We build assembly machines that carry work past their stations on a round dial plate.
We need a direct drive rotary motor on its own base plate, ready to bolt into the machine. The servo drive stands in a separate cabinet.

1. Volume: 500 a year.
2. Output: 15 N m peak and 5 N m continuous, up to 720 degrees per second, endless both ways.
3. Duty: the dial and fixtures weigh 50 kg, with an inertia of 1 kg m². Index 90 degrees in 0.8 s, once every 5 s. Stop from full speed within 1 s.
4. Static loads at the dial's seat, one at a time: 30 kN down, spread round the seat; 10 kN up; 200 N m tilting.
5. Return to any station within 5 arc-seconds, and find the same home position after power-up.
6. Our dials have a 138 H7 centring recess, 3.5 mm deep, and six M6 screws on a 148 mm circle. They seat outside the recess. Keep a straight way of 20 mm free along the axis for a fixed air line.
7. The machine table is flat, with four M8 threads at 127 × 130 mm.
8. The motor body is nominally 160 mm in diameter. The whole unit stays within 230 × 215 mm and 115 mm high, and under 9 kg.
9. The drive runs on single-phase 200 V mains. It gives three phases at up to 5 A peak and 1.5 A continuous, reads up to two sine and cosine channels, and interpolates each 1,024 times. It also has inputs for a 24 V home signal and a winding thermistor.
10. Machine cables plug in at the side of the unit, without opening the motor.
11. Dry, clean room, 10 to 35 °C. Drips that fall through the middle of the dial must not reach the windings.
12. Metal that can be touched must stay safe if a winding's insulation fails. The machine's guard stays locked until the dial stands still.

# The design

**What the dial asks for**

I start with the index. Ninety degrees in 0.8 s, half speeding up and half braking, is 4 × 1.571 / 0.8² = 9.8 rad/s². With 1 kg m² of dial and about 0.013 of rotor that takes 9.9 N m. A preloaded bearing may drag up to 1 N m, so the motor must make 10.9. To deliver 15 and 5 N m at the dial, it must make 16 and 6 in the air gap.

The body is 160 mm across, so I want the gap as far out as it goes. With the stator outside, 19 mm of pole, some 8 of yoke and a 3 mm wall leave a gap radius of 50. With the stator inside and the shell turning, I reach 61. Torque goes with radius squared, so the inner rotor would give only (50/61)² = 67% for the same shear. The outer rotor wins. As with an inner rotor, its coils stand still and no wire flexes.

**Twelve poles and 124 teeth**

Over 27 mm of active iron, 6 N m needs 6 / (2π × 0.061² × 0.027) = 9.5 kPa of shear, and 16 N m needs 25 kPa. Magnets on the rotor are the obvious choice. Twelve coils of 50 turns at 1.1 A put 1,320 A round a 383 mm gap, or 3.4 kA/m. At 0.8 T that gives 2.8 kPa at most. Continuous torque would take more than three times the current and eleven times the copper heat.

I choose a hybrid machine. Two stator stacks, each 13.5 mm high, lie on either side of an axially magnetised ring, with a block magnet in each pole. The rotor is plain toothed iron. With 124 teeth, neighbouring poles stand 30 × 124 = 3,720 electrical degrees apart, which leaves 120: three phases. The stator teeth stand a quarter pitch off each pole's middle, so the same sheet turned over makes the other stack, and one die serves both. I estimate 6 N m at 1.1 A and 16 N m at 4.5 A, still to be tested.

The price is a gap of 0.15 mm. My budget for eccentricity is 0.02 stator play, 0.01 grinding, 0.015 bearing run-out and 0.02 play in the bearing's seats: 0.065 in all. Both cores are therefore ground after bonding. The hub runs up through the stator, so it is 7075 aluminium; steel would short the magnet.

**Where 30 kN goes**

Two 80 × 110 × 16 angular contact bearings would add 16 mm to a height of 104.5 and break the 115 limit. One crossed roller bearing, 80 × 120 × 16, takes push, pull and tilt.

I set it so that the push crosses solid shoulders and no screw. The middle ring's shoulder presses on 1,303 mm² of outer race, at 23 MPa. The inner race stands on a hub collar 3.5 mm thick. At its root the bending stress is 119 N/mm × 2.9 mm / (3.5²/6) = 170 MPa, against about 500 for 7075-T6.

Pull does cross screws: twelve M4 that tie the flange down, twelve M4 in each clamp ring, six M6 under the foot, and five M5 between hub and foot. The sixth place on that last circle is the cable passage. The average is 2 kN a screw, but the two beside the passage take about 2.8 kN.

Aluminium outgrows steel. I make the hub seat 79.97 and the ring seat 119.97, so both come to size when the motor is 20 to 30 K warm. The rotor core is shrunk 0.09 into the middle ring and stays tight to 0.09 / (136 × 12 × 10⁻⁶) = 55 K of warming. A round key backs it up.

**Reading arc-seconds**

A glass disc of 2,560 lines, interpolated 1,024 times, counts in steps of 0.49 arc-seconds. The track's radius is 48.5 mm, so each micrometre of axis wander that doesn't repeat reads as 4.3 arc-seconds at a single head. That is nearly the whole allowance. Two opposite heads, averaged in the drive, cancel it.

Above the windings, the disc would sit in their heat and its heads would be closed in. I hang everything under the bearing, where the heads can be shimmed and gauged with the foot off. The disc has 60 origin marks, and a reflective switch in the side cover picks one of them from a flag on the rotor's waist.

**Wires and drips**

The motor cable belongs to the stator. It goes down a 12 mm passage through hub and foot with its plug on. The encoder cable plugs into its board through a hatch in the foot. Both lie in open troughs in the foot's underside, under a clamp plate, and leave along a channel in the base plate to two sockets on the side cover. The sockets' panel stays put when the hood lifts off.

Below the coils there is only air once enamel and varnish fail, and greased rollers are no earth contact, so a loose turn could make the dial live. Two silver graphite brushes on the base plate therefore run on the skirt. It is nickelled steel, since bare aluminium grows an insulating skin. The seats from the skirt up to the dial are left unpainted. Each brush has 25 mm² and carries 5 A at 0.2 A/mm², the drive's whole peak, so one is enough if the other fails. They stand outside the disc's chamber, to keep their dust off the glass.

The output flange's cone ends in a spout that reaches 1.5 mm down inside the hub's rim, so drips fall into the 25 mm bore.

**Making 500 a year**

Turning suits the round housings: 6061 for most, 7075 for hub and flange, steel for the skirt. Each bearing seat is cut in one holding with its shoulder. Laminations are M400-50A, 27,000 stator and 30,000 rotor sheets a year, which justifies stamping dies. The end insulators are moulded in PBT. Shims, shield and the side cover's sheets are laser cut, so they need no cutting dies. The base plate is milled. Bearing, magnets, disc, read heads, switch, brushes, sockets and fasteners are bought.

The stator is bonded, wound, varnished, ground, and only then magnetised. The bearing goes into the middle ring with its core, and this group goes on the hub. A press lowers the stator against the magnets' pull, guided by a hub spigot that stands 4.5 mm above the rotor core. Upper ring, flange and skirt follow. From below come shield, board, disc, heads and foot. Last, the motor is screwed to the plate from underneath, and brushes and cover are added.

**Against the brief**

- Volume: processes chosen for 500 a year; not costed.
- 15 and 5 N m at 720 degrees per second: just missed by estimate. Bearing drag and some 0.04 N m for the brushes leave 16 − 1.04 = 14.96 and 6 − 1.04 = 4.96 N m, and looser stacking of the sheets costs torque directly. More current must make it up, within the drive's 5 and 1.5 A; torque and heat at that are to be worked out, then tested. No wire goes to the rotor, so it turns endlessly both ways.
- Index: 10.9 N m needed of 16. I estimate 2.8 A speeding up and 2.1 A braking, so the mean over 5 s is √((2.8² + 2.1²)/2 × 0.8/5) = 0.99 A, under 1.1. To be tested with the torque.
- Stop: 1.013 × 12.57 / 15 = 0.85 s; to be tested likewise.
- 30 kN down: to be tested. The shoulders hold, but the recess and troughs in the foot's underside reach in under the hub, so the floor's stress there is to be worked out first, and the bearing's static rating is to be confirmed with its maker.
- 10 kN up and 200 N m: to be calculated and tested, because troughs and hatch weaken the foot's floor, and tilting eats into the 0.15 − 0.065 = 0.085 mm left of the air gap.
- 5 arc-seconds: to be tested. Home: switch and origin marks are there, to be tested, but the brief names no drive input for the origin pulse; the buyer must confirm one.
- Dial: met, with a 138 h7 pilot 3 mm high and M6 threads on 148. Axial way: met, 25 mm for 20.
- Table: met, four M8 at 127 × 130.
- Size: met, 206 × 195 × 104.5 mm within 230 × 215 × 115, with a nominal 160 body. Mass: met by estimate, under 8 kg of 9.
- Drive: 4.5 A peak and 1.1 A continuous fit its 5 and 1.5 A; whether 200 V mains can push 4.5 A through the coils at full speed is to be worked out from their inductance, and tested. Two encoder channels, home signal and thermistor are provided.
- Side connection: met, by two sockets on the side cover.
- Room temperature and drips: to be tested.
- Touch safety: to be tested. Foot and cover are earthed by wire, and the rotor by its two brushes. At the drive's 5 A, even 1 Ω between dial and earth leaves only 5 × 1 = 5 V on the dial. That resistance is to be measured while the dial turns, and so are the surge until drive or fuse cuts off, the brushes' wear and where their dust goes. Enamel, varnish, a polyester cover and air insulate the rotor from the coils, all to be tested.

Some weak spots stay open. There is no brake, so without a working drive the dial coasts behind the locked guard, for 1.013 × 12.57 / 1.04 = 12 s or more. Whether the 1 s stop must hold then too is a question for the buyer; if so, a brake must be added. A press tool that bears on the flange's face instead of its rim bends the 6.5 mm web; I leave 1.5 mm for that, and how much the web bears there is to be calculated and tested before such a tool is allowed. A 50 kg dial of 1 kg m² is about 400 mm across and hides the M8 bolts, so it comes off before the unit does.

design.py (build123d, millimetres) builds the pieces and their assembly, and ends with product, the parts list, where each made piece names the folder of its shop programs. Its other words: bodies: what moves as one, the first standing still; joins: how the copies of a body hold; joints: a tree, each at 0 in the pose drawn; cables: drawn only; order: each copy with the way it comes from, and how far; show: about six seconds of the product at work; in_place: wound, tied or threaded where it sits; yearly: how many are made in a year; spec: the ratings, loads, sizes and flows of such a product; turn: leaves its place by turning; drives: what moves each axis; tools: tool points with their payload; tolerances: datums, sizes and fits that matter, by piece. Part 1 of 3:

FILE: design.py
"""Outer-rotor direct drive rotary motor, 160 mm, 15 N m, on its machine plate."""

from collections import namedtuple
from math import atan2, cos, degrees, dist, radians, sin, tan

from build123d import *


# ---------------------------------------------------------------- general
FIT = 0.02  # a spigot's radius is so much under its bore's
LEAD = 0.6  # lead-in of bores and spigots; it clears the radius in the mating corner
EDGE = 0.3  # broken edges and hole mouths
JOINT_GAP = 0.1  # the skirt seats on its ledge, not on its upper edge
RELIEF_W, RELIEF_D = 1.5, 0.4  # undercut at the shoulders that laminations lie on
DOWEL_PLAY = 0.02  # a clocking slot is so much wider than its dowel
ROTOR_ANGLE = 2.6
PITCH = {2: 0.4, 2.5: 0.45, 3: 0.5, 4: 0.7, 5: 0.8, 6: 1}
CLEARANCE = {2: 2.4, 2.5: 2.9, 3: 3.4, 4: 4.5, 5: 5.5, 6: 6.6, 8: 9}
DRILL_POINT = 140
Pattern = namedtuple("Pattern", "r count start")  # holes on a circle, the first at the angle start
UP, DOWN, TO_RIGHT, TO_LEFT, TO_BACK, TO_FRONT = (0, 0, 1), (0, 0, -1), (1, 0, 0), (-1, 0, 0), (0, 1, 0), (0, -1, 0)

# ---------------------------------------------------------------- base plate
PLATE_W, PLATE_L, PLATE_T, PLATE_CORNER = 166, 195, 22, 5
PLATE_BORE_R, MOUNT_SEAT = 15, 7
POCKET_DEPTH, POCKET_PLAY = 10, 0.1  # takes the motor's lower pilot
CHANNEL_W, CHANNEL_DEPTH, CHANNEL_R = 28, 8, 4
BOLT_X, BOLT_Y, BOLT_BORE, BOLT_BORE_DEPTH = 63.5, 65, 14, 9  # counterbores for ISO 4762 M8
CORNER_X, CORNER_YS = 73, (73.5, 91.5)
SPARE_M3, SPARE_PIN = [(-58, -83.5), (-42, -93)], (-50, -80)
EDGE_PIN_X, EDGE_THREAD_X = 63, 50.5
MOTOR_Z = PLATE_T - POCKET_DEPTH

# ---------------------------------------------------------------- motor, outside; heights count from its underside
BODY_R, BORE_R, MOTOR_H = 80, 12.5, 92.5
PILOT_R, PILOT_H, CONE_R = 69, 3, 20  # output pilot 138 h7
OUTPUT_THREADS = Pattern(74, 6, 0)  # six M6 on a circle of 148
RIM_TOP = MOTOR_H - PILOT_H
SHELL_TOP = RIM_TOP - 0.4  # the load seats on the flange's rim alone
WAIST_R, WAIST_BOTTOM, WAIST_TOP = 76.5, 44.5, 67
SHOULDER_H, BEVEL_W, BEVEL_H = 42, 1, 2
SKIRT_BOTTOM, SKIRT_TOP, RUNNING_GAP = 18, 41, 0.5
FOOT_R, FOOT_TOP = 79.5, SKIRT_BOTTOM - RUNNING_GAP
NOTCH_ANGLE, NOTCH_W, NOTCH_R = -72, 2.5, 79
LABEL_ANGLE, LABEL_SPAN, LABEL_BOTTOM, LABEL_H, LABEL_T = -136, 37, 26.5, 14, 0.15
# Two earth brushes stand on the plate, and run on the skirt below the label; BRUSH_Z counts from the plate's top
BRUSH_ANGLES, BRUSH_W, BRUSH_Z, BRUSH_OFF, BRUSH_SCREW_R, BRUSH_SCREW_TURN = (80, 100), 5, 12, 0.1, 90, 4.8
HOLDER_R, HOLDER_L, HOLDER_W, HOLDER_H, HOLDER_EARS, HOLDER_EAR_T = 82, 14, 8, 16, 22, 2

# ---------------------------------------------------------------- foot
SEAT_R, MOUNT_SCREWS, MOUNT_DEPTH = 72.5, Pattern(65, 6, 30), 10.5  # lower pilot 145 h7, six blind M6 on a circle of 130
FOOT_EAVE = POCKET_DEPTH + 0.3
FLOOR_H, DECK_H, DECK_IN, DECK_OUT = 12, 14, 61, 70.5
WELL_R, WELL_W, WELL_SPAN, WELL_FLOOR = 43, 24, 216, 7.5  # room for the detector heads and their leads
LIP_IN, LIP_OUT, LIP_TOP = 73.5, 76.5, 20.5
# Both cables lie in open troughs in the underside, with a rib between them; the clamp plate closes the troughs.
CABLE_D, CABLE_Y, GROOVE_W, RIB_W = 5, 6, 6, 3
CLAMP_T, CLAMP_RECESS, CLAMP_PLAY, TROUGH_TOP = 1.5, 3.3, 0.3, 9.5
CABLE_H = (CLAMP_RECESS + TROUGH_TOP) / 2
CLAMP_CORNERS = [(-15, -4), (-15, 14), (-27, 23), (-52, 23), (-60, 20), (-80, 20), (-80, -20), (-58, -20), (-42, -29), (-24.5, -29), (-24.5, -11)]
GROMMET_X, GROMMET_W, GROMMET_H, GROMMET_R = -63.5, 9, 7, 3
CLAMP_SCREWS = [(GROMMET_X, 15), (GROMMET_X, -15), (-22, -4)]
SIGNAL_CORNERS = [(-26, -RIB_W / 2), (-55, -RIB_W / 2), (-55, -18), (-41, -27.5), (-26, -27.5)]
EARTH_CORNERS = [(-28, CABLE_Y), (-28, 21), (-55, 21), (-55, CABLE_Y)]
EARTH_AT, EARTH_SEAT, LUG_L, LUG_T, LOCK_WASHER_T = (-33.5, 15.5), 7.2, 11, 0.8, 0.5
TROUGH_R, HATCH_L, HATCH_W = 4.2, 23, 9  # the encoder cable is plugged through the hatch, when the foot is on

# ---------------------------------------------------------------- hub and crossed roller bearing 80 x 120 x 16
BEARING_IN, BEARING_OUT, BEARING_W, BEARING_PITCH_R = 40, 60, 16, 49.5
# Aluminium outgrows steel: the hub's seat is 0.03 loose and the ring's 0.03 tight when cold, and both come to size as the motor warms by 20 to 30 K.
WARM_FIT = 0.015
INNER_SEAT_R, OUTER_SEAT_R = BEARING_IN - WARM_FIT, BEARING_OUT - WARM_FIT
INNER_SHOULDER_R, OUTER_SHOULDER_R = 45.5, 55.5
BEARING_BOTTOM = 25
BEARING_TOP = BEARING_BOTTOM + BEARING_W
# Each clamp ring squeezes the bearing and then lands on a shim, picked from 0.3 to 0.7 to be 0.03 thinner than the measured gap; so it stays flat.
SHIM_T, CLAMP_SQUEEZE = 0.5, 0.03
CLAMP_GAP = SHIM_T + CLAMP_SQUEEZE
PASSAGE_D, PASSAGE_ANGLE = 12, 165  # the motor cable passes here with its plug on
SPIGOT_R, SPIGOT_L, POST_R, HUB_CIRCLE, HUB_DOWEL_ANGLE = 15.5, 2.5, 31, Pattern(23.5, 6, PASSAGE_ANGLE), 15  # the passage and five screws
HUB_DOWEL_D, HUB_SLOT_L, HUB_SLOT_R, HUB_SLOT_DEPTH = 4, 5, 1.6, 5.5  # the foot's slot is radial: the spigot alone centres the hub, and the dowel only clocks it
HUB_SLOT_W = HUB_DOWEL_D + DOWEL_PLAY
COLLAR_BOTTOM, STEP_R = 21.5, 31
INNER_CLAMP_T, INNER_LIP_T, INNER_SCREWS = 5, 2.5, Pattern(35.5, 12, 0)
OUTER_CLAMP_R, OUTER_CLAMP_BOTTOM, OUTER_SCREWS = 68, 18, Pattern(64, 12, 0)

# ---------------------------------------------------------------- hybrid motor
SHEET_T, STACK_SHEETS, MAGNET_T = 0.5, 27, 3
STACK_H = STACK_SHEETS * SHEET_T
CORE_H = 2 * STACK_H + MAGNET_T
CORE_SHEETS = round(CORE_H / SHEET_T)
CORE_BOTTOM = 49.5
CORE_TOP = CORE_BOTTOM + CORE_H
GAP_R, AIR_GAP, GRIND_STOCK = 61, 0.15, 0.1  # both cores are ground inside and outside after bonding
TEETH, TOOTH_SLOT_W, TOOTH_ROOT_W, TOOTH_DEPTH = 124, 2.1, 1.4, 1.2  # the slots narrow to their roots, so that a tooth saturates only at its tip
TOOTH_PITCH = 360 / TEETH
POLES, POLE_TEETH, POLE_W, YOKE_X, SHOE_X, SHOE_W, SLOT_R = 12, 9, 15, 42, 55.5, 27.2, 0.5
STATOR_BORE_R, STATOR_SCREWS, STATOR_TURN = 17, Pattern(26, 6, 30), PASSAGE_ANGLE - 180  # its lead hole stands over the passage
OPENING_R, OPENING_W, OPENING_SPAN, OPENING_ANGLES = 24.5, 9, 22, (60, 120, 240, 300)  # they lighten the stator where it carries no flux
LEAD_HOLE_D, SLEEVE_D, SLEEVE_BORE, SLEEVE_L = 6, 6.2, 5, 33
STATOR_R, ROTOR_TIP_R = GAP_R - AIR_GAP / 2, GAP_R + AIR_GAP / 2
CORE_R, SHRINK, KEY_D, KEY_L, KEY_ANGLE = 68, 0.09, 4, 10, 30  # the core is shrunk into the ring, and stays tight to 55 K of warming
# The block magnets fill the poles out into the shoes, since the bias flux has to cross the insulated sheets of both cores
MAGNET_IN, MAGNET_OUT, MAGNET_PLAY, POLE_MAGNET_L, POLE_MAGNET_W, CAGE_R, CAGE_T = 30, 41, 0.2, 17.5, 12.5, 60.3, 1
INSULATOR_T, INSULATOR_IN, INSULATOR_OUT, LINER_T = 1, 33, 59, 0.25
CUFF_T, CUFF_L = 0.8, 3  # the end insulators reach into the slots over the liners: more than 3 of creepage from wire to iron
SLOT_LINING = LINER_T + CUFF_T
COIL_BUILD, WINDING_CLEARANCE = 2.5, 3  # between the end turns and any part of the rotor
WINDING_H = CORE_H + 2 * INSULATOR_T
WINDING_TOP = CORE_TOP + INSULATOR_T + COIL_BUILD
WINDING_COVER_IN, WINDING_COVER_OUT, WINDING_COVER_T = 30.5, 57, 0.5

# ---------------------------------------------------------------- rotor rings
BOSS_BOTTOM, RING_BOTTOM, RING_R, RING_TOP, RING_SHELF, SHOULDER_LIP, CORE_LEDGE_R = 23.5, 26.5, 77.5, 76, 45.5, 2, 64
REGISTER_R = WAIST_R + 0.06  # the upper ring's bore; the core swells the middle ring by 0.03 in it
TIE_SCREWS, TIE_SEAT = Pattern(72, 12, 15), 35.5
RING_DOWEL_D, RING_DOWEL_ANGLE = 2.5, 90  # it only clocks the rings; the tie screws carry the torque
RING_DOWEL_R = (CORE_R + WAIST_R) / 2  # in the middle of the wall, 1.5 diameters from each edge
FLANGE_R, FLANGE_PLAY, FLANGE_BOTTOM, FLANGE_CEILING = 79, 0.06, 79, 82.5  # the flange is trued with a dial gauge before the tie screws are drawn up
DOWEL_SLOT_L, DOWEL_SLOT_W, DOWEL_SLOT_DEPTH = 3.5, RING_DOWEL_D + DOWEL_PLAY, 4.5  # radial, so that the dowel clocks the flange and lets it be trued
FLANGE_IN, RECESS_OUT, RECESS_TOP = CORE_R + 0.3, 60, WINDING_TOP + WINDING_CLEARANCE  # the recess takes the upper end turns
SPOUT_R, FLEX_ROOM = 13.8, 1.5  # the cone ends in a spout inside the hub's rim, and drains into the bore; the flange may sink so far under load
SPOUT_FILLET, RIM_DROP = 3, 0.5  # the fillet keeps the wall behind the cone, and the hub's rim stands so much lower for it
HUB_TOP, CUP_R, CUP_BOTTOM = RECESS_TOP - FLEX_ROOM - RIM_DROP, SPOUT_R + RUNNING_GAP, FLANGE_CEILING - FLEX_ROOM
SKIRT_IN, SKIRT_PLAY, LEDGE_R, LEDGE_BOTTOM, SKIRT_SCREWS = 77, 0.1, 69, 23.5, Pattern(73.5, 6, 0)
FLAG_ANGLE, FLAG_SPAN, FLAG_BOTTOM, FLAG_W, FLAG_T = 60, 26, 46, 14, 1
BEAM_H, FLAG_SCREW_H, FLAG_HOLE_ANGLE, FLAG_SETTING = 49.5, 56, 6.5, 6  # it is set through the 6 degrees between two origin marks

# ---------------------------------------------------------------- encoder; all of its fixed parts hang from the hub, and are set with the foot off
DISC_IN, DISC_OUT, DISC_T, DISC_BOTTOM, TRACK_R = 44, 58, 1.5, 13, 48.5
DISC_PLAY, DISC_LAND, BOND_LINE = 0.1, 1.3, 0.2  # the glass lies on a narrow land, and the adhesive in a recess beside it
CARRIER_IN, CARRIER_OUT, CARRIER_BOTTOM, CARRIER_RIM, CARRIER_NOSE, CARRIER_SEAT = 54, 70, 15, 1, 1.7, 16.7
CARRIER_FLOAT, CARRIER_SCREWS = 0.3, Pattern(OUTER_SCREWS.r, 6, 15)  # the carrier can be tapped so far each way to centre the track
SHIELD_T, SHIELD_IN, SHIELD_OUT = 1, POST_R + 0.3, 54.5
SHIELD_BOTTOM = COLLAR_BOTTOM - SHIELD_T
HEAD_ANGLES = (90, 270)
EMITTER_W, EMITTER_H = 6, 3.2
HEAD_X, HEAD_POST_W, HEAD_POST_L, HEAD_SCREW_Y, HEAD_DOWEL_Y, HEAD_PLAY = 36, 8, 23, 4, 9, 0.6
HEAD_W, HEAD_ARM_H, HEAD_BOTTOM, HEAD_SEAT, READ_GAP = 12, 3, 8.5, 11.5, 0.5  # a shim, picked from 0.2 to 0.8, sets the gap
BOARD_IN, BOARD_OUT, BOARD_T, STANDOFF_H = 31.5, 53, 1.2, 1
BOARD_HOLES, BOARD_HOLE_D = Pattern(35.5, 6, 0), 2.7
BOARD_BACK = SHIELD_BOTTOM - STANDOFF_H
BOARD_FACE = BOARD_BACK - BOARD_T  # its parts hang down
PLUG_R, PLUG_H, PLUG_PITCH, SIDE_PLUG_H, SIDE_PLUG_REACH = 38, 7.3, 1.25, 4.2, 5.5  # JST GH, top and side entry
DRIVE_WAYS, DRIVE_PLUG_ANGLE, HEAD_WAYS, HEAD_PLUG_ANGLE = 13, 205, 5, 35

# ---------------------------------------------------------------- side cover and home switch; x counts from the plate's left edge
PLATE_EDGE = -PLATE_W / 2
COVER_T, PANEL_T, SEAM = 1, 2, 0.2  # each sheet is bent to an inner radius of its thickness
COVER_BACK, COVER_FRONT, COVER_W, COVER_H = -38, -13, 50, 68
EAR_Y, EAR_HOLE_Y = 39, 34
APRON_X, APRON_BOTTOM, TONGUE_X, TONGUE_W, TONGUE_SLIT, TONGUE_ROOT = -2.5, 15, 2.5, 21, 1.5, -6.5
SOCKET_X, SOCKET_W, SOCKET_TAIL_W, SOCKET_OUT, SOCKET_IN, SOCKET_FLANGE = -23.5, 15, 10.5, 15, 3, 1.5
POWER_Z, POWER_H, SIGNAL_Z, SIGNAL_H, SOCKET_EAR = 20.5, 12, 50.5, 16, 4
PHASE_PLUG, SIGNAL_PLUG, SIGNAL_PLUG_X = (8.5, 6), (5, 10), 1.8  # they latch into the backs of the sockets
PLUG_NOSE, PLUG_GRIP, BARB = 4, 7, 0.4
WINDOW_W, WINDOW_H, TRIMMER_HOLE = 12, 7, 4
RETURN_EDGE, RETURN_Y, HOOD_SCREW_ZS, STUD_Z, PANEL_SCREW_XS = 8, 14.5, (12, 56), 34, (-13, -7)
BLOCK_L, BLOCK_H, BLOCK_BOTTOM, BLOCK_Z, BLOCK_SCREW_Y, BLOCK_BORE_DEPTH = 21, 12, 0.5, 7, 11.5, 4.5
BOX_FLOOR_L, BOX_FLOOR_T, NUT_ROOM_D, NUT_ROOM_DEPTH = 15.5, 2, 8, 2  # the block runs on as the cover's floor
BRACKET_T, BRACKET_SCREW_Y, BRACKET_SLOT, BRACKET_LEG, BRACKET_START, BRACKET_END = 1.5, 4.5, 3, 8, -19, 12
SWITCH_W, SWITCH_H, SWITCH_T, SWITCH_Z, SWITCH_SCREW_Y = 20, 15, 6, 58.5, 6.5
PANEL_Y = COVER_W / 2 - PANEL_T
BLOCK_X, BLOCK_W, BOX_FLOOR_CLEAR = PLATE_EDGE - BLOCK_L, 2 * PANEL_Y, BLOCK_BOTTOM + BOX_FLOOR_T + 0.5


# ================================================================ features
def polar(r, angle, z=0):
    return (r * cos(radians(angle)), r * sin(radians(angle)), z)


def ring(pattern, z=0):
    return [polar(pattern.r, pattern.start + 360 * k / pattern.count, z) for k in range(pattern.count)]


def box_corners(x, y, length, width, angle=0):
    """The corners of a rectangle about (x, y), its length turned by the angle."""
    return [tuple((Location((x, y), angle) * Pos(i * length / 2, j * width / 2)).position)[:2] for i, j in ((1, 1), (-1, 1), (-1, -1), (1, -1))]


def rounded(corners, radius):
    """The sketch of a milled outline."""
    with BuildSketch() as outline:
        with BuildLine():
            FilletPolyline(*corners, radius=radius, close=True)
        make_face()
    return outline.sketch


def chamfered(corners):
    """A closed outline from corners (r, h) or (r, h, chamfer)."""
    points = []
    for k, corner in enumerate(corners):
        here = corner[:2]
        if len(corner) == 2:
            points.append(here)
            continue
        for other in (corners[k - 1][:2], corners[(k + 1) % len(corners)][:2]):
            share = corner[2] / dist(here, other)
            points.append(tuple(a + (b - a) * share for a, b in zip(here, other)))
    return points


def section(corners):
    """The sketch of a turned piece, beside the z axis."""
    with BuildSketch(Plane.XZ) as sketch:
        with BuildLine():
            Polyline(*chamfered(corners), close=True)
        make_face()
    return sketch.sketch


Holes = namedtuple("Holes", "name kind points way d depth through mouth")


def drilled(name, points, way, d, depth, through=True, mouth=None):
    return Holes(name, "drill", points, way, d, depth, through, d + 2 * EDGE if mouth is None else mouth)


def tapped(name, points, way, d, depth, through=False):
    return Holes(name, "tap", points, way, d, depth, through, d + 2 * EDGE)


def reamed(name, points, way, d, depth, through=False):
    return Holes(name, "ream", points, way, d, depth, through, d + 2 * EDGE)


def counterbored(name, points, way, d, depth, mouth=0):
    return Holes(name, "counterbore", points, way, d, depth, False, mouth)


def pilot_drill(holes):
    """Diameter and full depth of the drill that goes before the tap or reamer."""
    if holes.kind == "tap":
        return holes.d - PITCH[holes.d], holes.depth + 1.6 * PITCH[holes.d]
    if holes.kind == "ream":
        return holes.d - 0.2, holes.depth + 0.8
    return holes.d, holes.depth


def hole_shape(holes):
    """One hole as a solid, going down from z = 0."""
    r, mouth = holes.d / 2, holes.mouth / 2
    corners = [(0, 0), *([(mouth, 0), (r, r - mouth)] if mouth else [(r, 0)]), (r, -holes.depth)]
    if holes.through or holes.kind == "counterbore":
        corners.append((0, -holes.depth))
    else:
        d, depth = pilot_drill(holes)
        if holes.kind != "drill":
            corners += [(d / 2, -holes.depth), (d / 2, -depth)]
        corners.append((0, -depth - d / 2 / tan(radians(DRILL_POINT / 2))))
    with BuildPart() as hole:
        revolve(section(corners), Axis.Z)
    return hole.part


def cut_holes(table):
    """Cuts each pattern of the table from the piece that is being built."""
    for holes in table:
        shape = hole_shape(holes)
        with Locations(*[Plane(point, z_dir=-Vector(holes.way)) for point in holes.points]):
            add(shape, mode=Mode.SUBTRACT)


def bent_strip(plane, points, thickness):
    """The sketch of a bent sheet's edge, from the corners of its middle line."""
    with BuildSketch(plane) as sketch:
        with BuildLine():
            FilletPolyline(*points, radius=1.5 * thickness)
            offset(amount=thickness / 2, kind=Kind.INTERSECTION)
        make_face()
        for end, inner in ((points[0], points[1]), (points[-1], points[-2])):
            with Locations(Location(end, degrees(atan2(end[1] - inner[1], end[0] - inner[0])))):
                Rectangle(thickness, 2 * thickness, align=(Align.MIN, Align.CENTER), mode=Mode.SUBTRACT)
    return sketch.sketch


ON_FLOOR = (Align.CENTER, Align.CENTER, Align.MIN)
HANGING = (Align.CENTER, Align.CENTER, Align.MAX)

# ================================================================ base plate
PLATE_BOLTS = [(x, y, PLATE_T) for x, y in ((-BOLT_X, -BOLT_Y), (BOLT_X, -BOLT_Y), (BOLT_X, BOLT_Y), (-BOLT_X, BOLT_Y))]
POCKET_R = SEAT_R + POCKET_PLAY
BRUSH_SCREWS = [polar(BRUSH_SCREW_R, angle + i * BRUSH_SCREW_TURN)[:2] for angle in BRUSH_ANGLES for i in (-1, 1)]
PLATE_HOLES = [
    drilled("machine bolts", PLATE_BOLTS, DOWN, CLEARANCE[8], PLATE_T, mouth=0),
    counterbored("machine bolt heads", PLATE_BOLTS, DOWN, BOLT_BORE, BOLT_BORE_DEPTH, mouth=BOLT_BORE + 2 * EDGE),
    tapped("corner threads", [(i * CORNER_X, j * y, PLATE_T) for j in (-1, 1) for i in (-1, 1) for y in CORNER_YS], DOWN, 5, 10),
    tapped("accessory threads", [(*at, PLATE_T) for at in SPARE_M3], DOWN, 3, 6),
    tapped("brush screws", [(*at, PLATE_T) for at in BRUSH_SCREWS], DOWN, 3, 8),
    drilled("accessory pin hole", [(*SPARE_PIN, PLATE_T)], DOWN, 2, 5, through=False, mouth=0),
    reamed("motor dowel", [(MOUNT_SCREWS.r, 0, MOTOR_Z)], DOWN, 5, 7),
    drilled("motor screws", ring(MOUNT_SCREWS), UP, CLEARANCE[6], MOTOR_Z, mouth=0),
    counterbored("motor screw heads", ring(MOUNT_SCREWS), UP, 11, MOUNT_SEAT),
    drilled("front pin holes", [(i * EDGE_PIN_X, -PLATE_L / 2, PLATE_T / 2) for i in (-1, 1)], TO_BACK, 8, 10, through=False),
    tapped("front threads", [(i * EDGE_THREAD_X, -PLATE_L / 2, PLATE_T / 2) for i in (-1, 0, 1)], TO_BACK, 4, 8),
    tapped("cover screws", [(PLATE_EDGE, i * EAR_HOLE_Y, PLATE_T / 2) for i in (-1, 1)], TO_RIGHT, 3, 8),
    tapped("block screws", [(PLATE_EDGE, i * BLOCK_SCREW_Y, BLOCK_Z) for i in (-1, 1)], TO_RIGHT, 4, 10),
]


def make_base_plate():
    with BuildPart() as plate:
        with BuildSketch() as outline:
            Rectangle(PLATE_W, PLATE_L)
            chamfer(outline.vertices(), PLATE_CORNER)
        extrude(amount=PLATE_T)
        with Locations((0, 0, PLATE_T)):
            Box(PLATE_W / 2, CHANNEL_W, CHANNEL_DEPTH, align=(Align.MAX, Align.CENTER, Align.MAX), mode=Mode.SUBTRACT)
        fillet([e for e in plate.edges().filter_by(Axis.Z).group_by(Axis.X)[0] if e.length < PLATE_T], CHANNEL_R)
        pocket = [(0, 0), (PLATE_BORE_R, 0), (PLATE_BORE_R, MOTOR_Z), (POCKET_R, MOTOR_Z), (POCKET_R, PLATE_T - LEAD), (POCKET_R + LEAD, PLATE_T), (0, PLATE_T)]
        revolve(section(pocket), Axis.Z, mode=Mode.SUBTRACT)
        cut_holes(PLATE_HOLES)
    return plate.part


# ================================================================ fixed part of the motor
SPIGOT_BOTTOM = FLOOR_H - SPIGOT_L
FOOT_SECTION = [
    (BORE_R, 0, EDGE), (SEAT_R - FIT, 0, LEAD), (SEAT_R - FIT, FOOT_EAVE), (FOOT_R, FOOT_EAVE, EDGE), (FOOT_R, FOOT_TOP, EDGE),
    (LIP_OUT, FOOT_TOP), (LIP_OUT, LIP_TOP, LEAD), (LIP_IN, LIP_TOP, EDGE), (LIP_IN, DECK_H + LIP_IN - DECK_OUT), (DECK_OUT, DECK_H),
    (DECK_IN, DECK_H, EDGE), (DECK_IN, FLOOR_H), (SPIGOT_R, FLOOR_H, LEAD), (SPIGOT_R, SPIGOT_BOTTOM - 0.5), (BORE_R, SPIGOT_BOTTOM - 0.5, EDGE),
]
HUB_DOWEL = polar(HUB_CIRCLE.r, HUB_DOWEL_ANGLE)[:2]
HUB_SLOT = box_corners(*HUB_DOWEL, HUB_SLOT_L, HUB_SLOT_W, HUB_DOWEL_ANGLE)
PASSAGE, *HUB_SCREWS = [at[:2] for at in ring(HUB_CIRCLE)]
Trough = namedtuple("Trough", "name corners radius start top")
GROOVE_END = -SEAT_R - GROOVE_W
TROUGHS = [
    Trough("recess of the clamp plate", CLAMP_CORNERS, TROUGH_R, 0, CLAMP_RECESS),
    Trough("bay of the earth lug", EARTH_CORNERS, TROUGH_R, CLAMP_RECESS, EARTH_SEAT),
    Trough("bay of the encoder wires", SIGNAL_CORNERS, TROUGH_R, CLAMP_RECESS, TROUGH_TOP),
    Trough("hatch", box_corners(*polar(PLUG_R, DRIVE_PLUG_ANGLE)[:2], HATCH_W, HATCH_L, DRIVE_PLUG_ANGLE), TROUGH_R, CLAMP_RECESS, FLOOR_H + 0.5),
    *[Trough(f"groove of the {name} cable", box_corners((GROOVE_END + end) / 2, y, end - GROOVE_END, GROOVE_W), 2.6, CLAMP_RECESS, TROUGH_TOP)
      for name, y, end in (("motor", CABLE_Y, PASSAGE[0]), ("encoder", -CABLE_Y, GROMMET_X + 2 * GROMMET_W))],
    *[Trough("grommet seat", box_corners(GROMMET_X, i * CABLE_Y, GROMMET_W, GROMMET_W), GROMMET_R, CLAMP_RECESS, TROUGH_TOP) for i in (-1, 1)],
]
FOOT_HOLES = [
    tapped("mounting threads", ring(MOUNT_SCREWS), UP, 6, MOUNT_DEPTH),
    reamed("plate dowel", [(MOUNT_SCREWS.r, 0, 0)], UP, 5, 7),
    drilled("hub screws", [(*at, 0) for at in HUB_SCREWS], UP, CLEARANCE[5], FLOOR_H, mouth=11.6),
    drilled("cable passage", [(*PASSAGE, 0)], UP, PASSAGE_D, FLOOR_H, mouth=0),
    tapped("cable clamp screws", [(*at, CLAMP_RECESS) for at in CLAMP_SCREWS], UP, 3, 5.5),
    tapped("earth screw", [(*EARTH_AT, EARTH_SEAT)], UP, 4, FLOOR_H - EARTH_SEAT, through=True),
]


def make_foot():
    with BuildPart() as foot:
        revolve(section(FOOT_SECTION), Axis.Z)
        extrude(rounded(HUB_SLOT, HUB_SLOT_R).moved(Location((0, 0, FLOOR_H))), HUB_SLOT_DEPTH, dir=DOWN, mode=Mode.SUBTRACT)  # slot of the hub dowel
        chamfer(foot.edges(Select.LAST).group_by(Axis.Z)[-1], EDGE)
        with BuildSketch(Plane.XY.offset(WELL_FLOOR)):  # well
            with BuildLine():
                arc = CenterArc((0, 0), WELL_R, -WELL_SPAN / 2, WELL_SPAN)
            SlotArc(arc, WELL_W)
        extrude(amount=FLOOR_H - WELL_FLOOR, mode=Mode.SUBTRACT)
        for trough in TROUGHS:
            extrude(rounded(trough.corners, trough.radius), trough.top, dir=UP, mode=Mode.SUBTRACT)
        with BuildSketch(Plane.XY.offset(FOOT_EAVE)):  # index notch
            with PolarLocations(NOTCH_R + NOTCH_W / 2, 1, NOTCH_ANGLE):
                SlotCenterToCenter(NOTCH_W, NOTCH_W)
        extrude(amount=FOOT_TOP - FOOT_EAVE, mode=Mode.SUBTRACT)
        cut_holes(FOOT_HOLES)
    return foot.part


def at_heads(aside, z):
    return [(i * aside, j * HEAD_X, z) for j in (1, -1) for i in (-1, 1)]


SEAT_TOP = BEARING_TOP - CLAMP_GAP
BOARD_SCREWS = [at[:2] for at in ring(BOARD_HOLES)]
STATOR_THREADS = STATOR_SCREWS._replace(start=STATOR_SCREWS.start + STATOR_TURN)
HUB_SECTION = [
    (BORE_R, SPIGOT_BOTTOM, EDGE), (SPIGOT_R - FIT, SPIGOT_BOTTOM, LEAD), (SPIGOT_R - FIT, FLOOR_H), (POST_R, FLOOR_H, LEAD), (POST_R, COLLAR_BOTTOM),
    (INNER_SHOULDER_R, COLLAR_BOTTOM, EDGE), (INNER_SHOULDER_R, BEARING_BOTTOM, EDGE), (INNER_SEAT_R, BEARING_BOTTOM), (INNER_SEAT_R, SEAT_TOP, LEAD),
    (STEP_R - FIT, SEAT_TOP), (STEP_R - FIT, CORE_BOTTOM, LEAD), (STATOR_BORE_R - FIT, CORE_BOTTOM), (STATOR_BORE_R - FIT, HUB_TOP, 1),
    (CUP_R, HUB_TOP, 1), (CUP_R, CUP_BOTTOM), (BORE_R, CUP_BOTTOM - (CUP_R - BORE_R)),
]
STATOR_SCREW_HOLES = tapped("stator screws", ring(STATOR_THREADS, CORE_BOTTOM), DOWN, 4, 11.5)
HUB_HOLES = [
    tapped("foot screws", [(*at, FLOOR_H) for at in HUB_SCREWS], UP, 5, 10),
    reamed("foot dowel", [(*HUB_DOWEL, FLOOR_H)], UP, HUB_DOWEL_D, 7),
    drilled("cable passage", [(*PASSAGE, FLOOR_H)], UP, PASSAGE_D, CORE_BOTTOM - FLOOR_H, mouth=0),
    tapped("board screws", [(*at, COLLAR_BOTTOM) for at in BOARD_SCREWS], UP, 2.5, 6),
    tapped("head screws", at_heads(HEAD_SCREW_Y, COLLAR_BOTTOM), UP, 2.5, 5.5),
    reamed("head dowels", at_heads(HEAD_DOWEL_Y, COLLAR_BOTTOM), UP, 2, 4),
    tapped("clamp screws", ring(INNER_SCREWS, SEAT_TOP), DOWN, 4, 8),
    reamed("stator dowel", [polar(STATOR_SCREWS.r, STATOR_TURN, CORE_BOTTOM)], DOWN, 4, 9),
]


def make_hub():
    # Aluminium, so that it doesn't short the bias magnet. Its spigot stands 4.5 above the rotor core, and guides the stator into the air gap
    with BuildPart() as hub:
        revolve(section(HUB_SECTION), Axis.Z)
        with BuildSketch(Plane.XZ):
            with Locations((STATOR_BORE_R - RELIEF_D, CORE_BOTTOM)):
                Rectangle(RELIEF_D, RELIEF_W, align=Align.MIN)
        revolve(axis=Axis.Z, mode=Mode.SUBTRACT)
        cut_holes([*HUB_HOLES, STATOR_SCREW_HOLES])
    return hub.part


INNER_CLAMP_SECTION = [
    (STEP_R, 0, EDGE), (INNER_SHOULDER_R, 0, EDGE), (INNER_SHOULDER_R, INNER_LIP_T, EDGE), (BEARING_IN + 2, INNER_LIP_T), (BEARING_IN - 0.5, INNER_CLAMP_T),
    (STEP_R, INNER_CLAMP_T, EDGE),
]
INNER_CLAMP_HOLES = [drilled("screws", ring(INNER_SCREWS, INNER_CLAMP_T), DOWN, CLEARANCE[4], INNER_CLAMP_T)]


def make_inner_clamp_ring():
    with BuildPart() as clamp:
        revolve(section(INNER_CLAMP_SECTION), Axis.Z)
        cut_holes(INNER_CLAMP_HOLES)
    return clamp.part


def clamp_shim(inside, outside, screws):
    with BuildSketch() as shim:
        Circle(outside)
        Circle(inside, mode=Mode.SUBTRACT)
        with PolarLocations(*screws):
            Circle(CLEARANCE[4] / 2, mode=Mode.SUBTRACT)
    return shim.sketch


def make_inner_clamp_shim():
    with BuildPart() as shim:
        extrude(clamp_shim(STEP_R + LEAD, BEARING_IN - LEAD, INNER_SCREWS), SHIM_T)
    return shim.part


def slot_corners(inset=0, shoe=SHOE_W / 2):
    """The wall of the winding slot between the first two poles, from shoe to shoe."""
    half = 180 / POLES
    side = [(SHOE_X - inset, shoe), (SHOE_X - inset, POLE_W / 2 + inset), (YOKE_X + inset, POLE_W / 2 + inset)]
    root = polar((YOKE_X + inset) / cos(radians(half)), half)[:2]
    other = [polar(dist((0, 0), p), 2 * half - degrees(atan2(p[1], p[0])))[:2] for p in reversed(side)]
    return [*side, root, *other]


def winding_slot(inset=0):
    """The sketch of one winding slot with its opening, so far inside the iron."""
    wall = slot_corners(inset)
    mouth = (GAP_R + 1, SHOE_W / 2)
    with BuildSketch() as slot:
        with BuildLine():
            Polyline(mouth, *wall, polar(dist((0, 0), mouth), 360 / POLES - degrees(atan2(mouth[1], mouth[0])))[:2], close=True)
        make_face()
        if inset < SLOT_R:
            fillet([v for v in slot.vertices() if any(dist((v.X, v.Y), wall[k]) < 0.01 for k in (1, 2, 4, 5))], SLOT_R - inset)
    return slot.sketch


def slot_lining(start, end):
    """The sketch of a layer on the slot's wall, between two distances from the iron."""
    with BuildSketch() as layer:
        with BuildLine():
            Polyline(*slot_corners(start), *reversed(slot_corners(end)), close=True)
        make_face()
        for inset in (start, end):
            if inset < SLOT_R:
                wall = slot_corners(inset)
                fillet([v for v in layer.vertices() if any(dist((v.X, v.Y), wall[k]) < 0.01 for k in (1, 2, 4, 5))], SLOT_R - inset)
    return layer.sketch


def tooth_slot(way):
    """The corners of the slot between two teeth, whose tips lie at x = 0; its root lies toward +x (1) or -x (-1)."""
    root, mouth = TOOTH_ROOT_W / 2, TOOTH_SLOT_W - TOOTH_ROOT_W / 2
    return [(way * x, way * y) for x, y in ((TOOTH_DEPTH, -root), (TOOTH_DEPTH, root), (-TOOTH_DEPTH, mouth), (-TOOTH_DEPTH, -mouth))]


# The teeth stand a quarter pitch off each pole's middle: the upper stack is turned over, which gives half a pitch between the two.
STATOR_SLOT_ANGLES = [(k - POLE_TEETH / 2 + 0.25) * TOOTH_PITCH for k in range(POLE_TEETH)]
STATOR_HOLES = [(at[:2], CLEARANCE[4]) for at in ring(STATOR_SCREWS)] + [((STATOR_SCREWS.r, 0), 4.1)]
LEAD_HOLE = (-HUB_CIRCLE.r, 0)


def make_stator_lamination(stock=0):
    slot = winding_slot()
    with BuildSketch() as opening:
        with BuildLine():
            arc = CenterArc((0, 0), OPENING_R, -OPENING_SPAN / 2, OPENING_SPAN)
        SlotArc(arc, OPENING_W)
    with BuildPart() as lamination:
        with BuildSketch():
            Circle(STATOR_R + stock)
            Circle(STATOR_BORE_R - stock, mode=Mode.SUBTRACT)
            with PolarLocations(0, POLES):
                add(slot, mode=Mode.SUBTRACT)
                with Locations(*[Location(polar(STATOR_R, angle), angle) for angle in STATOR_SLOT_ANGLES]):
                    Polygon(*tooth_slot(-1), align=None, mode=Mode.SUBTRACT)
                with Locations(Location(polar(STATOR_R, STATOR_SLOT_ANGLES[0]), STATOR_SLOT_ANGLES[0])):  # the first slot runs out at the shoe's edge
                    Rectangle(2 * TOOTH_DEPTH, TOOTH_SLOT_W, align=(Align.CENTER, Align.MAX), mode=Mode.SUBTRACT)
            for at, d in (*STATOR_HOLES, (LEAD_HOLE, LEAD_HOLE_D)):
                with Locations(at):
                    Circle(d / 2, mode=Mode.SUBTRACT)
            with Locations(*[Rot(0, 0, angle) for angle in OPENING_ANGLES]):
                add(opening, mode=Mode.SUBTRACT)
        extrude(amount=SHEET_T)
    return lamination.part


def make_stack_spacer():
    # It takes the screws' load off the magnet and centres it
    with BuildPart() as spacer:
        with BuildSketch():
            Circle(MAGNET_IN - MAGNET_PLAY)
            Circle(STATOR_BORE_R + 0.2, mode=Mode.SUBTRACT)
            for at, _ in STATOR_HOLES:
                with Locations(Location(at, degrees(atan2(at[1], at[0]))) * Pos(MAGNET_T / 2, 0)):
                    SlotCenterToCenter(MAGNET_T, CLEARANCE[4], mode=Mode.SUBTRACT)
            with Locations(LEAD_HOLE):
                Circle(SLEEVE_D / 2 + 0.1, mode=Mode.SUBTRACT)
        extrude(amount=MAGNET_T)
    return spacer.part


POLE_MAGNET_X = MAGNET_OUT + MAGNET_PLAY


def make_magnet_cage():
    # It lies round the ring magnet, and holds each block in the middle of its pole
    slot = winding_slot()
    with BuildPart() as cage:
        with BuildSketch():
            Circle(CAGE_R)
            Circle(POLE_MAGNET_X, mode=Mode.SUBTRACT)
            with PolarLocations(0, POLES):
                add(slot, mode=Mode.SUBTRACT)
            with PolarLocations(POLE_MAGNET_X + POLE_MAGNET_L + MAGNET_PLAY, POLES):
                Rectangle(POLE_MAGNET_L + 2, POLE_MAGNET_W + 2 * MAGNET_PLAY, align=(Align.MAX, Align.CENTER), mode=Mode.SUBTRACT)
        extrude(amount=CAGE_T)
    return cage.part


COIL_IN, COIL_OUT, COIL_CORE_W = YOKE_X + SLOT_LINING, SHOE_X - SLOT_LINING, POLE_W + 2 * SLOT_LINING
COIL_W = COIL_CORE_W + 2 * COIL_BUILD


def make_end_insulator():
    # A moulded cap for each end of the stator; z = 0 lies on the iron
    slot, cuff = winding_slot(SLOT_LINING), slot_lining(LINER_T, SLOT_LINING)
    with BuildPart() as corners:  # the wire is drawn over round edges
        with BuildSketch(Plane.YZ.offset(COIL_IN)):
            Rectangle(COIL_CORE_W + 1, INSULATOR_T, align=(Align.CENTER, Align.MIN))
            with Locations((0, INSULATOR_T)):
                RectangleRounded(COIL_CORE_W, WINDING_H, INSULATOR_T, align=(Align.CENTER, Align.MAX), mode=Mode.SUBTRACT)
        extrude(amount=COIL_OUT - COIL_IN)
    with BuildPart() as insulator:
        with BuildSketch():
            Circle(INSULATOR_OUT)
            Circle(INSULATOR_IN, mode=Mode.SUBTRACT)
            with PolarLocations(0, POLES):
                add(slot, mode=Mode.SUBTRACT)
        extrude(amount=INSULATOR_T)
        with BuildSketch():
            with PolarLocations(0, POLES):
                add(cuff)
        extrude(amount=CUFF_L, dir=DOWN)
        with PolarLocations(0, POLES):
            add(corners.part, mode=Mode.SUBTRACT)
    return insulator.part


def make_winding_cover():
    # A second insulation between the end turns and the flange; it also holds the laced links down
    with BuildPart() as cover:
        Cylinder(WINDING_COVER_OUT, WINDING_COVER_T, align=ON_FLOOR)
        Hole(WINDING_COVER_IN)
    return cover.part


HEAD_NOTCH_L, HEAD_NOTCH_W, HEAD_NOTCH_R = HEAD_POST_L + 2 * HEAD_PLAY, 2 * (HEAD_X + HEAD_POST_W / 2 + HEAD_PLAY), 1.5


def encoder_ring(inside, outside, hole_d):
    """The sketch of a ring under the hub's collar, notched for the posts of the two detector heads."""
    with BuildSketch() as outline:
        Circle(outside)
        Circle(inside, mode=Mode.SUBTRACT)
        RectangleRounded(HEAD_NOTCH_L, HEAD_NOTCH_W, HEAD_NOTCH_R, mode=Mode.SUBTRACT)
        with Locations(*BOARD_SCREWS):
            Circle(hole_d / 2, mode=Mode.SUBTRACT)
    return outline.sketch


def make_shield():
    with BuildPart() as shield:
        extrude(encoder_ring(SHIELD_IN, SHIELD_OUT, CLEARANCE[2.5]), SHIELD_T)
    return shield.part


def make_encoder_board():
    with BuildPart() as board:
        extrude(encoder_ring(BOARD_IN, BOARD_OUT, BOARD_HOLE_D), BOARD_T)
    return board.part


def head_post(dowel_d):
    with BuildSketch() as post:
        RectangleRounded(HEAD_POST_W, HEAD_POST_L, 2)
        for aside, d in ((HEAD_SCREW_Y, CLEARANCE[2.5]), (HEAD_DOWEL_Y, dowel_d)):
            with GridLocations(0, 2 * aside, 1, 2):
                Circle(d / 2, mode=Mode.SUBTRACT)
    return post.sketch


def make_head_shim():
    with BuildPart() as shim:
        extrude(head_post(CLEARANCE[2]), SHIM_T)
    return shim.part


def make_cable_clamp():
    # It closes the troughs and squeezes both grommets on their cables
    recess = rounded(CLAMP_CORNERS, TROUGH_R)
    with BuildPart() as plate:
        with BuildSketch():
            add(recess)
            offset(amount=-CLAMP_PLAY)
            Circle(SEAT_R - LEAD, mode=Mode.INTERSECT)
            with Locations(*CLAMP_SCREWS):
                Circle(CLEARANCE[3] / 2, mode=Mode.SUBTRACT)
        extrude(amount=CLAMP_T, dir=UP)
    return plate.part


# ================================================================ rotor
MIDDLE_SECTION = [
    (OUTER_SEAT_R, BOSS_BOTTOM, LEAD), (OUTER_CLAMP_R, BOSS_BOTTOM, EDGE), (OUTER_CLAMP_R, RING_BOTTOM), (RING_R - SKIRT_PLAY, RING_BOTTOM, LEAD),
    (RING_R - SKIRT_PLAY, SKIRT_TOP), (BODY_R, SKIRT_TOP), (BODY_R, SHOULDER_H), (WAIST_R - FIT, WAIST_BOTTOM), (WAIST_R - FIT, RING_TOP, LEAD),
    (CORE_R, RING_TOP, LEAD), (CORE_R, CORE_BOTTOM), (CORE_LEDGE_R, CORE_BOTTOM, EDGE), (CORE_LEDGE_R, RING_SHELF), (BEARING_OUT, RING_SHELF),
    (OUTER_SHOULDER_R, BEARING_TOP + SHOULDER_LIP), (OUTER_SHOULDER_R, BEARING_TOP, EDGE), (OUTER_SEAT_R, BEARING_TOP),
]
FLAG_SCREW_ANGLES = (FLAG_ANGLE - FLAG_HOLE_ANGLE, FLAG_ANGLE + FLAG_HOLE_ANGLE)
MIDDLE_HOLES = [
    tapped("clamp screws", ring(OUTER_SCREWS, BOSS_BOTTOM), UP, 4, 8),
    tapped("skirt screws", ring(SKIRT_SCREWS, RING_BOTTOM), UP, 3, 6),
    drilled("tie screws", ring(TIE_SCREWS, RING_BOTTOM), UP, CLEARANCE[4], RING_TOP - RING_BOTTOM, mouth=0),
    counterbored("tie screw heads", ring(TIE_SCREWS, RING_BOTTOM), UP, 7.5, TIE_SEAT - RING_BOTTOM),
    reamed("ring dowel", [polar(RING_DOWEL_R, RING_DOWEL_ANGLE, RING_TOP)], DOWN, RING_DOWEL_D, 7),
    *[tapped("flag screw", [polar(WAIST_R, angle, FLAG_SCREW_H)], polar(-1, angle), 3, 6) for angle in FLAG_SCREW_ANGLES],
]


def make_middle_ring():
    with BuildPart() as middle:
        revolve(section(MIDDLE_SECTION), Axis.Z)
        with BuildSketch(Plane.XZ):
            with Locations((CORE_R, CORE_BOTTOM)):
                Rectangle(RELIEF_D, RELIEF_W, align=Align.MIN)
        revolve(axis=Axis.Z, mode=Mode.SUBTRACT)
        with Locations(polar(CORE_R, KEY_ANGLE, RING_TOP)):  # half of the hole for the core's key
            Cylinder(KEY_D / 2, KEY_L, align=HANGING, mode=Mode.SUBTRACT)
        cut_holes(MIDDLE_HOLES)
    return middle.part


UPPER_SECTION = [
    (REGISTER_R, WAIST_TOP, LEAD), (BODY_R - BEVEL_W, WAIST_TOP), (BODY_R, WAIST_TOP + BEVEL_H), (BODY_R, SHELL_TOP, EDGE), (FLANGE_R, SHELL_TOP, EDGE),
    (FLANGE_R, FLANGE_BOTTOM), (FLANGE_IN, FLANGE_BOTTOM, EDGE), (FLANGE_IN, RING_TOP, EDGE), (REGISTER_R, RING_TOP),
]
UPPER_HOLES = [
    drilled("tie screws", ring(TIE_SCREWS, RING_TOP), UP, CLEARANCE[4], FLANGE_BOTTOM - RING_TOP),
    drilled("ring dowel", [polar(RING_DOWEL_R, RING_DOWEL_ANGLE, RING_TOP)], UP, RING_DOWEL_D + 0.1, FLANGE_BOTTOM - RING_TOP),
]


def make_upper_ring():
    with BuildPart() as upper:
        revolve(section(UPPER_SECTION), Axis.Z)
        cut_holes(UPPER_HOLES)
    return upper.part


FLANGE_SECTION = [
    (BORE_R, FLANGE_CEILING, EDGE), (FLANGE_IN, FLANGE_CEILING, LEAD), (FLANGE_IN, FLANGE_BOTTOM, EDGE), (FLANGE_R - FLANGE_PLAY, FLANGE_BOTTOM, LEAD),
    (FLANGE_R - FLANGE_PLAY, RIM_TOP), (PILOT_R, RIM_TOP), (PILOT_R, MOTOR_H, 1), (CONE_R, MOTOR_H), (BORE_R, MOTOR_H - (CONE_R - BORE_R)),
]
FLANGE_HOLES = [
    tapped("output threads", ring(OUTPUT_THREADS, RIM_TOP), DOWN, 6, RIM_TOP - FLANGE_BOTTOM, through=True),
    tapped("tie screws", ring(TIE_SCREWS, FLANGE_BOTTOM), UP, 4, 7.6),
]
DOWEL_SLOT, DOWEL_SLOT_R = box_corners(*polar(RING_DOWEL_R, RING_DOWEL_ANGLE)[:2], DOWEL_SLOT_L, DOWEL_SLOT_W, RING_DOWEL_ANGLE), 1.1


def make_top_flange():
    with BuildPart() as flange:
        revolve(section(FLANGE_SECTION), Axis.Z)
        with BuildSketch(Plane.XY.offset(FLANGE_CEILING)):  # recess for the end turns
            Circle(RECESS_OUT)
            Circle(SPOUT_R, mode=Mode.SUBTRACT)
        extrude(amount=RECESS_TOP - FLANGE_CEILING, mode=Mode.SUBTRACT)
        fillet(flange.edges(Select.LAST).group_by(Axis.Z)[-1].sort_by(SortBy.LENGTH)[0], SPOUT_FILLET)  # root of the spout
        extrude(rounded(DOWEL_SLOT, DOWEL_SLOT_R).moved(Location((0, 0, FLANGE_BOTTOM))), DOWEL_SLOT_DEPTH, dir=UP, mode=Mode.SUBTRACT)
        cut_holes(FLANGE_HOLES)
    return flange.part


SKIRT_SECTION = [
    (SKIRT_IN, SKIRT_BOTTOM, EDGE), (BODY_R, SKIRT_BOTTOM, EDGE), (BODY_R, SKIRT_TOP - JOINT_GAP), (RING_R, SKIRT_TOP - JOINT_GAP, LEAD),
    (RING_R, RING_BOTTOM), (LEDGE_R, RING_BOTTOM, EDGE), (LEDGE_R, LEDGE_BOTTOM, EDGE), (SKIRT_IN, LEDGE_BOTTOM),
]
SKIRT_HOLES = [drilled("screws", ring(SKIRT_SCREWS, LEDGE_BOTTOM), UP, CLEARANCE[3], RING_BOTTOM - LEDGE_BOTTOM)]


def make_skirt():
    with BuildPart() as skirt:
        revolve(section(SKIRT_SECTION), Axis.Z)
        cut_holes(SKIRT_HOLES)
    return skirt.part


OUTER_CLAMP_TOP = BOSS_BOTTOM - CLAMP_GAP
OUTER_CLAMP_SECTION = [
    (OUTER_SHOULDER_R, OUTER_CLAMP_BOTTOM, EDGE), (OUTER_CLAMP_R, OUTER_CLAMP_BOTTOM, EDGE), (OUTER_CLAMP_R, OUTER_CLAMP_TOP, EDGE),
    (OUTER_SEAT_R - FIT, OUTER_CLAMP_TOP), (OUTER_SEAT_R - FIT, BEARING_BOTTOM, EDGE), (OUTER_SHOULDER_R, BEARING_BOTTOM, EDGE),
]
OUTER_CLAMP_HOLES = [
    drilled("screws", ring(OUTER_SCREWS, OUTER_CLAMP_BOTTOM), UP, CLEARANCE[4], OUTER_CLAMP_TOP - OUTER_CLAMP_BOTTOM),
    tapped("carrier screws", ring(CARRIER_SCREWS, OUTER_CLAMP_BOTTOM), UP, 3, OUTER_CLAMP_TOP - OUTER_CLAMP_BOTTOM, through=True),
]


def make_outer_clamp_ring():
    with BuildPart() as clamp:
        revolve(section(OUTER_CLAMP_SECTION), Axis.Z)
        cut_holes(OUTER_CLAMP_HOLES)
    return clamp.part


def make_outer_clamp_shim():
    with BuildPart() as shim:
        extrude(clamp_shim(BEARING_OUT + LEAD, OUTER_CLAMP_R, OUTER_SCREWS), SHIM_T)
    return shim.part


DISC_TOP, DISC_SEAT_R, NOSE_R = DISC_BOTTOM + DISC_T, DISC_OUT + DISC_PLAY, OUTER_SHOULDER_R - CARRIER_FLOAT

CARRIER_SECTION = [
    (CARRIER_IN, DISC_TOP + BOND_LINE), (DISC_OUT - DISC_LAND - 1, DISC_TOP + BOND_LINE), (DISC_OUT - DISC_LAND, DISC_TOP), (DISC_SEAT_R, DISC_TOP),
    (DISC_SEAT_R, CARRIER_BOTTOM - CARRIER_RIM), (DISC_SEAT_R + CARRIER_RIM, CARRIER_BOTTOM - CARRIER_RIM), (DISC_SEAT_R + CARRIER_RIM, CARRIER_BOTTOM),
    (CARRIER_OUT, CARRIER_BOTTOM, EDGE), (CARRIER_OUT, OUTER_CLAMP_BOTTOM, EDGE), (NOSE_R, OUTER_CLAMP_BOTTOM), (NOSE_R, OUTER_CLAMP_BOTTOM + CARRIER_NOSE, EDGE),
    (CARRIER_IN, OUTER_CLAMP_BOTTOM + CARRIER_NOSE),
]
CARRIER_HOLES = [
    drilled("room for the clamp screw heads", ring(OUTER_SCREWS, CARRIER_BOTTOM), UP, 9, OUTER_CLAMP_BOTTOM - CARRIER_BOTTOM, mouth=0),
    drilled("screws", ring(CARRIER_SCREWS, CARRIER_BOTTOM), UP, 3.1 + 2 * CARRIER_FLOAT, OUTER_CLAMP_BOTTOM - CARRIER_BOTTOM, mouth=0),
    counterbored("screw heads", ring(CARRIER_SCREWS, CARRIER_BOTTOM), UP, 6.5, CARRIER_SEAT - CARRIER_BOTTOM),
]


def make_disc_carrier():
    with BuildPart() as carrier:
        revolve(section(CARRIER_SECTION), Axis.Z)
        cut_holes(CARRIER_HOLES)
    return carrier.part


LAMINATION_R = CORE_R + SHRINK / 2


def make_rotor_lamination(stock=0):
    with BuildPart() as lamination:
        with BuildSketch():
            Circle(LAMINATION_R + stock)
            with Locations((CORE_R, 0)):
                Circle(KEY_D / 2, mode=Mode.SUBTRACT)
            Circle(ROTOR_TIP_R - stock, mode=Mode.SUBTRACT)
            with PolarLocations(ROTOR_TIP_R, TEETH):
                Polygon(*tooth_slot(1), align=None, mode=Mode.SUBTRACT)
        extrude(amount=SHEET_T)
    return lamination.part


FLAG_SLOT = round(radians(FLAG_SETTING) * WAIST_R, 1)


def make_home_flag():
    # A bright strip in the waist: the beam sees its plain lower half, and its slots set the switching edge from outside
    with BuildPart() as flag:
        with BuildSketch(Plane.XZ):
            with Locations((WAIST_R, FLAG_BOTTOM)):
                Rectangle(FLAG_T, FLAG_W, align=Align.MIN)
        half = revolve(axis=Axis.Z, revolution_arc=FLAG_SPAN / 2)
        mirror(half, Plane.XZ)
        for angle in (-FLAG_HOLE_ANGLE, FLAG_HOLE_ANGLE):
            with BuildSketch(Plane(polar(WAIST_R, angle, FLAG_SCREW_H), x_dir=polar(1, angle + 90), z_dir=polar(1, angle))):
                SlotCenterToCenter(FLAG_SLOT, CLEARANCE[3])
            extrude(amount=2 * FLAG_T, both=True, mode=Mode.SUBTRACT)
    return flag.part


# ================================================================ side cover and home switch
NEAR_Y, FAR_Y = COVER_T + SEAM - COVER_W / 2, PANEL_Y - SEAM
CORNER_RELIEF = 2.5
ROOF_W = COVER_W - 2 * CORNER_RELIEF
SOCKETS = [(POWER_Z, POWER_H), (SIGNAL_Z, SIGNAL_H)]
SOCKET_SHOULDER, SOCKET_PLAY = 1.5, 0.2
SOCKET_CUTOUTS = [(z, SOCKET_TAIL_W + 2 * SOCKET_PLAY, h - 2 * (SOCKET_SHOULDER - SOCKET_PLAY)) for z, h in SOCKETS]
SOCKET_SCREW_ZS = [z + i * (h / 2 + SOCKET_EAR) for z, h in SOCKETS for i in (-1, 1)]
CLINCH_HOLE, STUD_D, RETURN_X = 4.2, 4, COVER_BACK + COVER_T
BACK_HOLES = [*[(RETURN_Y, z, CLEARANCE[3]) for z in HOOD_SCREW_ZS], (0, SWITCH_Z, TRIMMER_HOLE)]
PANEL_HOLES = [drilled("screws into the block", [(x, COVER_W / 2, BLOCK_Z) for x in PANEL_SCREW_XS], TO_FRONT, CLEARANCE[3], PANEL_T, mouth=0)]
RETURN_RELIEF_X = RETURN_X + 2 * PANEL_T + 0.5
RETURN_HOLES = [*[(z, CLINCH_HOLE) for z in HOOD_SCREW_ZS], (STUD_Z, STUD_D)]


def make_cover_body():
    """Back wall, the near L-shaped side with its ear, and the roof, folded from one blank; with the front it lifts off as a hood."""
    t, half = COVER_T, COVER_W / 2
    with BuildPart() as cover:
        plan = [(-t / 2, -EAR_Y), (-t / 2, t / 2 - half), (COVER_BACK + t / 2, t / 2 - half), (COVER_BACK + t / 2, half)]
        extrude(bent_strip(Plane.XY, plan, t), COVER_H, dir=UP)
        with Locations((COVER_FRONT, 0, PLATE_T)):
            Box(COVER_W, 2 * EAR_Y + 2, COVER_H, align=(Align.MIN, Align.CENTER, Align.MIN), mode=Mode.SUBTRACT)
        with Locations((COVER_BACK, 0, COVER_H)):  # relief where two bends meet
            Box(2 * CORNER_RELIEF, COVER_W + 2, CORNER_RELIEF, align=HANGING, mode=Mode.SUBTRACT)
        roof = [(COVER_BACK + t / 2, COVER_H - 2 * CORNER_RELIEF), (COVER_BACK + t / 2, COVER_H - t / 2), (COVER_FRONT, COVER_H - t / 2)]
        extrude(bent_strip(Plane.XZ, roof, t), ROOF_W / 2, both=True)
        with Locations((COVER_BACK + CORNER_RELIEF, NEAR_Y, COVER_H)):
            Box(COVER_FRONT - COVER_BACK - CORNER_RELIEF, ROOF_W / 2 - NEAR_Y, t, align=(Align.MIN, Align.MIN, Align.MAX))
        with BuildSketch(Plane.YZ):
            with Locations((-EAR_HOLE_Y, PLATE_T / 2)):
                Circle(CLEARANCE[3] / 2)
        extrude(amount=-t, mode=Mode.SUBTRACT)
        with BuildSketch(Plane.YZ.offset(COVER_BACK)):  # screws into the panel, and the way to the switch's trimmer
            for y, z, d in BACK_HOLES:
                with Locations((y, z)):
                    Circle(d / 2)
        extrude(amount=t, mode=Mode.SUBTRACT)
    return cover.part


def make_socket_panel():
    """The cover's far side. It is screwed to block and plate, and stays there with its cables when the hood comes off."""
    t, half = PANEL_T, COVER_W / 2
    with BuildPart() as panel:
        plan = [(-t / 2, EAR_Y), (-t / 2, half - t / 2), (RETURN_X + t / 2, half - t / 2), (RETURN_X + t / 2, RETURN_EDGE)]
        extrude(bent_strip(Plane.XY, plan, t), COVER_H, dir=UP)
        with Locations((COVER_FRONT, 0, PLATE_T)):
            Box(COVER_W, 2 * EAR_Y + 2, COVER_H, align=(Align.MIN, Align.CENTER, Align.MIN), mode=Mode.SUBTRACT)
        with Locations((RETURN_RELIEF_X, 0, COVER_H - CORNER_RELIEF), (RETURN_RELIEF_X, 0, 0)):  # room for the roof's bend, and for the floor
            Box(COVER_W, COVER_W + 2, BOX_FLOOR_CLEAR, align=(Align.MAX, Align.CENTER, Align.MIN), mode=Mode.SUBTRACT)
        with BuildSketch(Plane.YZ):
            with Locations((EAR_HOLE_Y, PLATE_T / 2)):
                Circle(CLEARANCE[3] / 2)
        extrude(amount=-t, mode=Mode.SUBTRACT)
        with BuildSketch(Plane.XZ.offset(-half)):  # seats of the two sockets
            for z, w, h in SOCKET_CUTOUTS:
                with Locations((SOCKET_X, z)):
                    RectangleRounded(w, h, 0.5)
            with Locations(*[(SOCKET_X, z) for z in SOCKET_SCREW_ZS]):
                Circle(CLINCH_HOLE / 2)
        extrude(amount=t, mode=Mode.SUBTRACT)
        cut_holes(PANEL_HOLES)
        with BuildSketch(Plane.YZ.offset(RETURN_X)):  # nuts for the hood, and the earth stud
            for z, d in RETURN_HOLES:
                with Locations((RETURN_Y, z)):
                    Circle(d / 2)
        extrude(amount=t, mode=Mode.SUBTRACT)
    return panel.part


WALL_TOP = COVER_H - COVER_T
WINDOW_Z = MOTOR_Z + BEAM_H
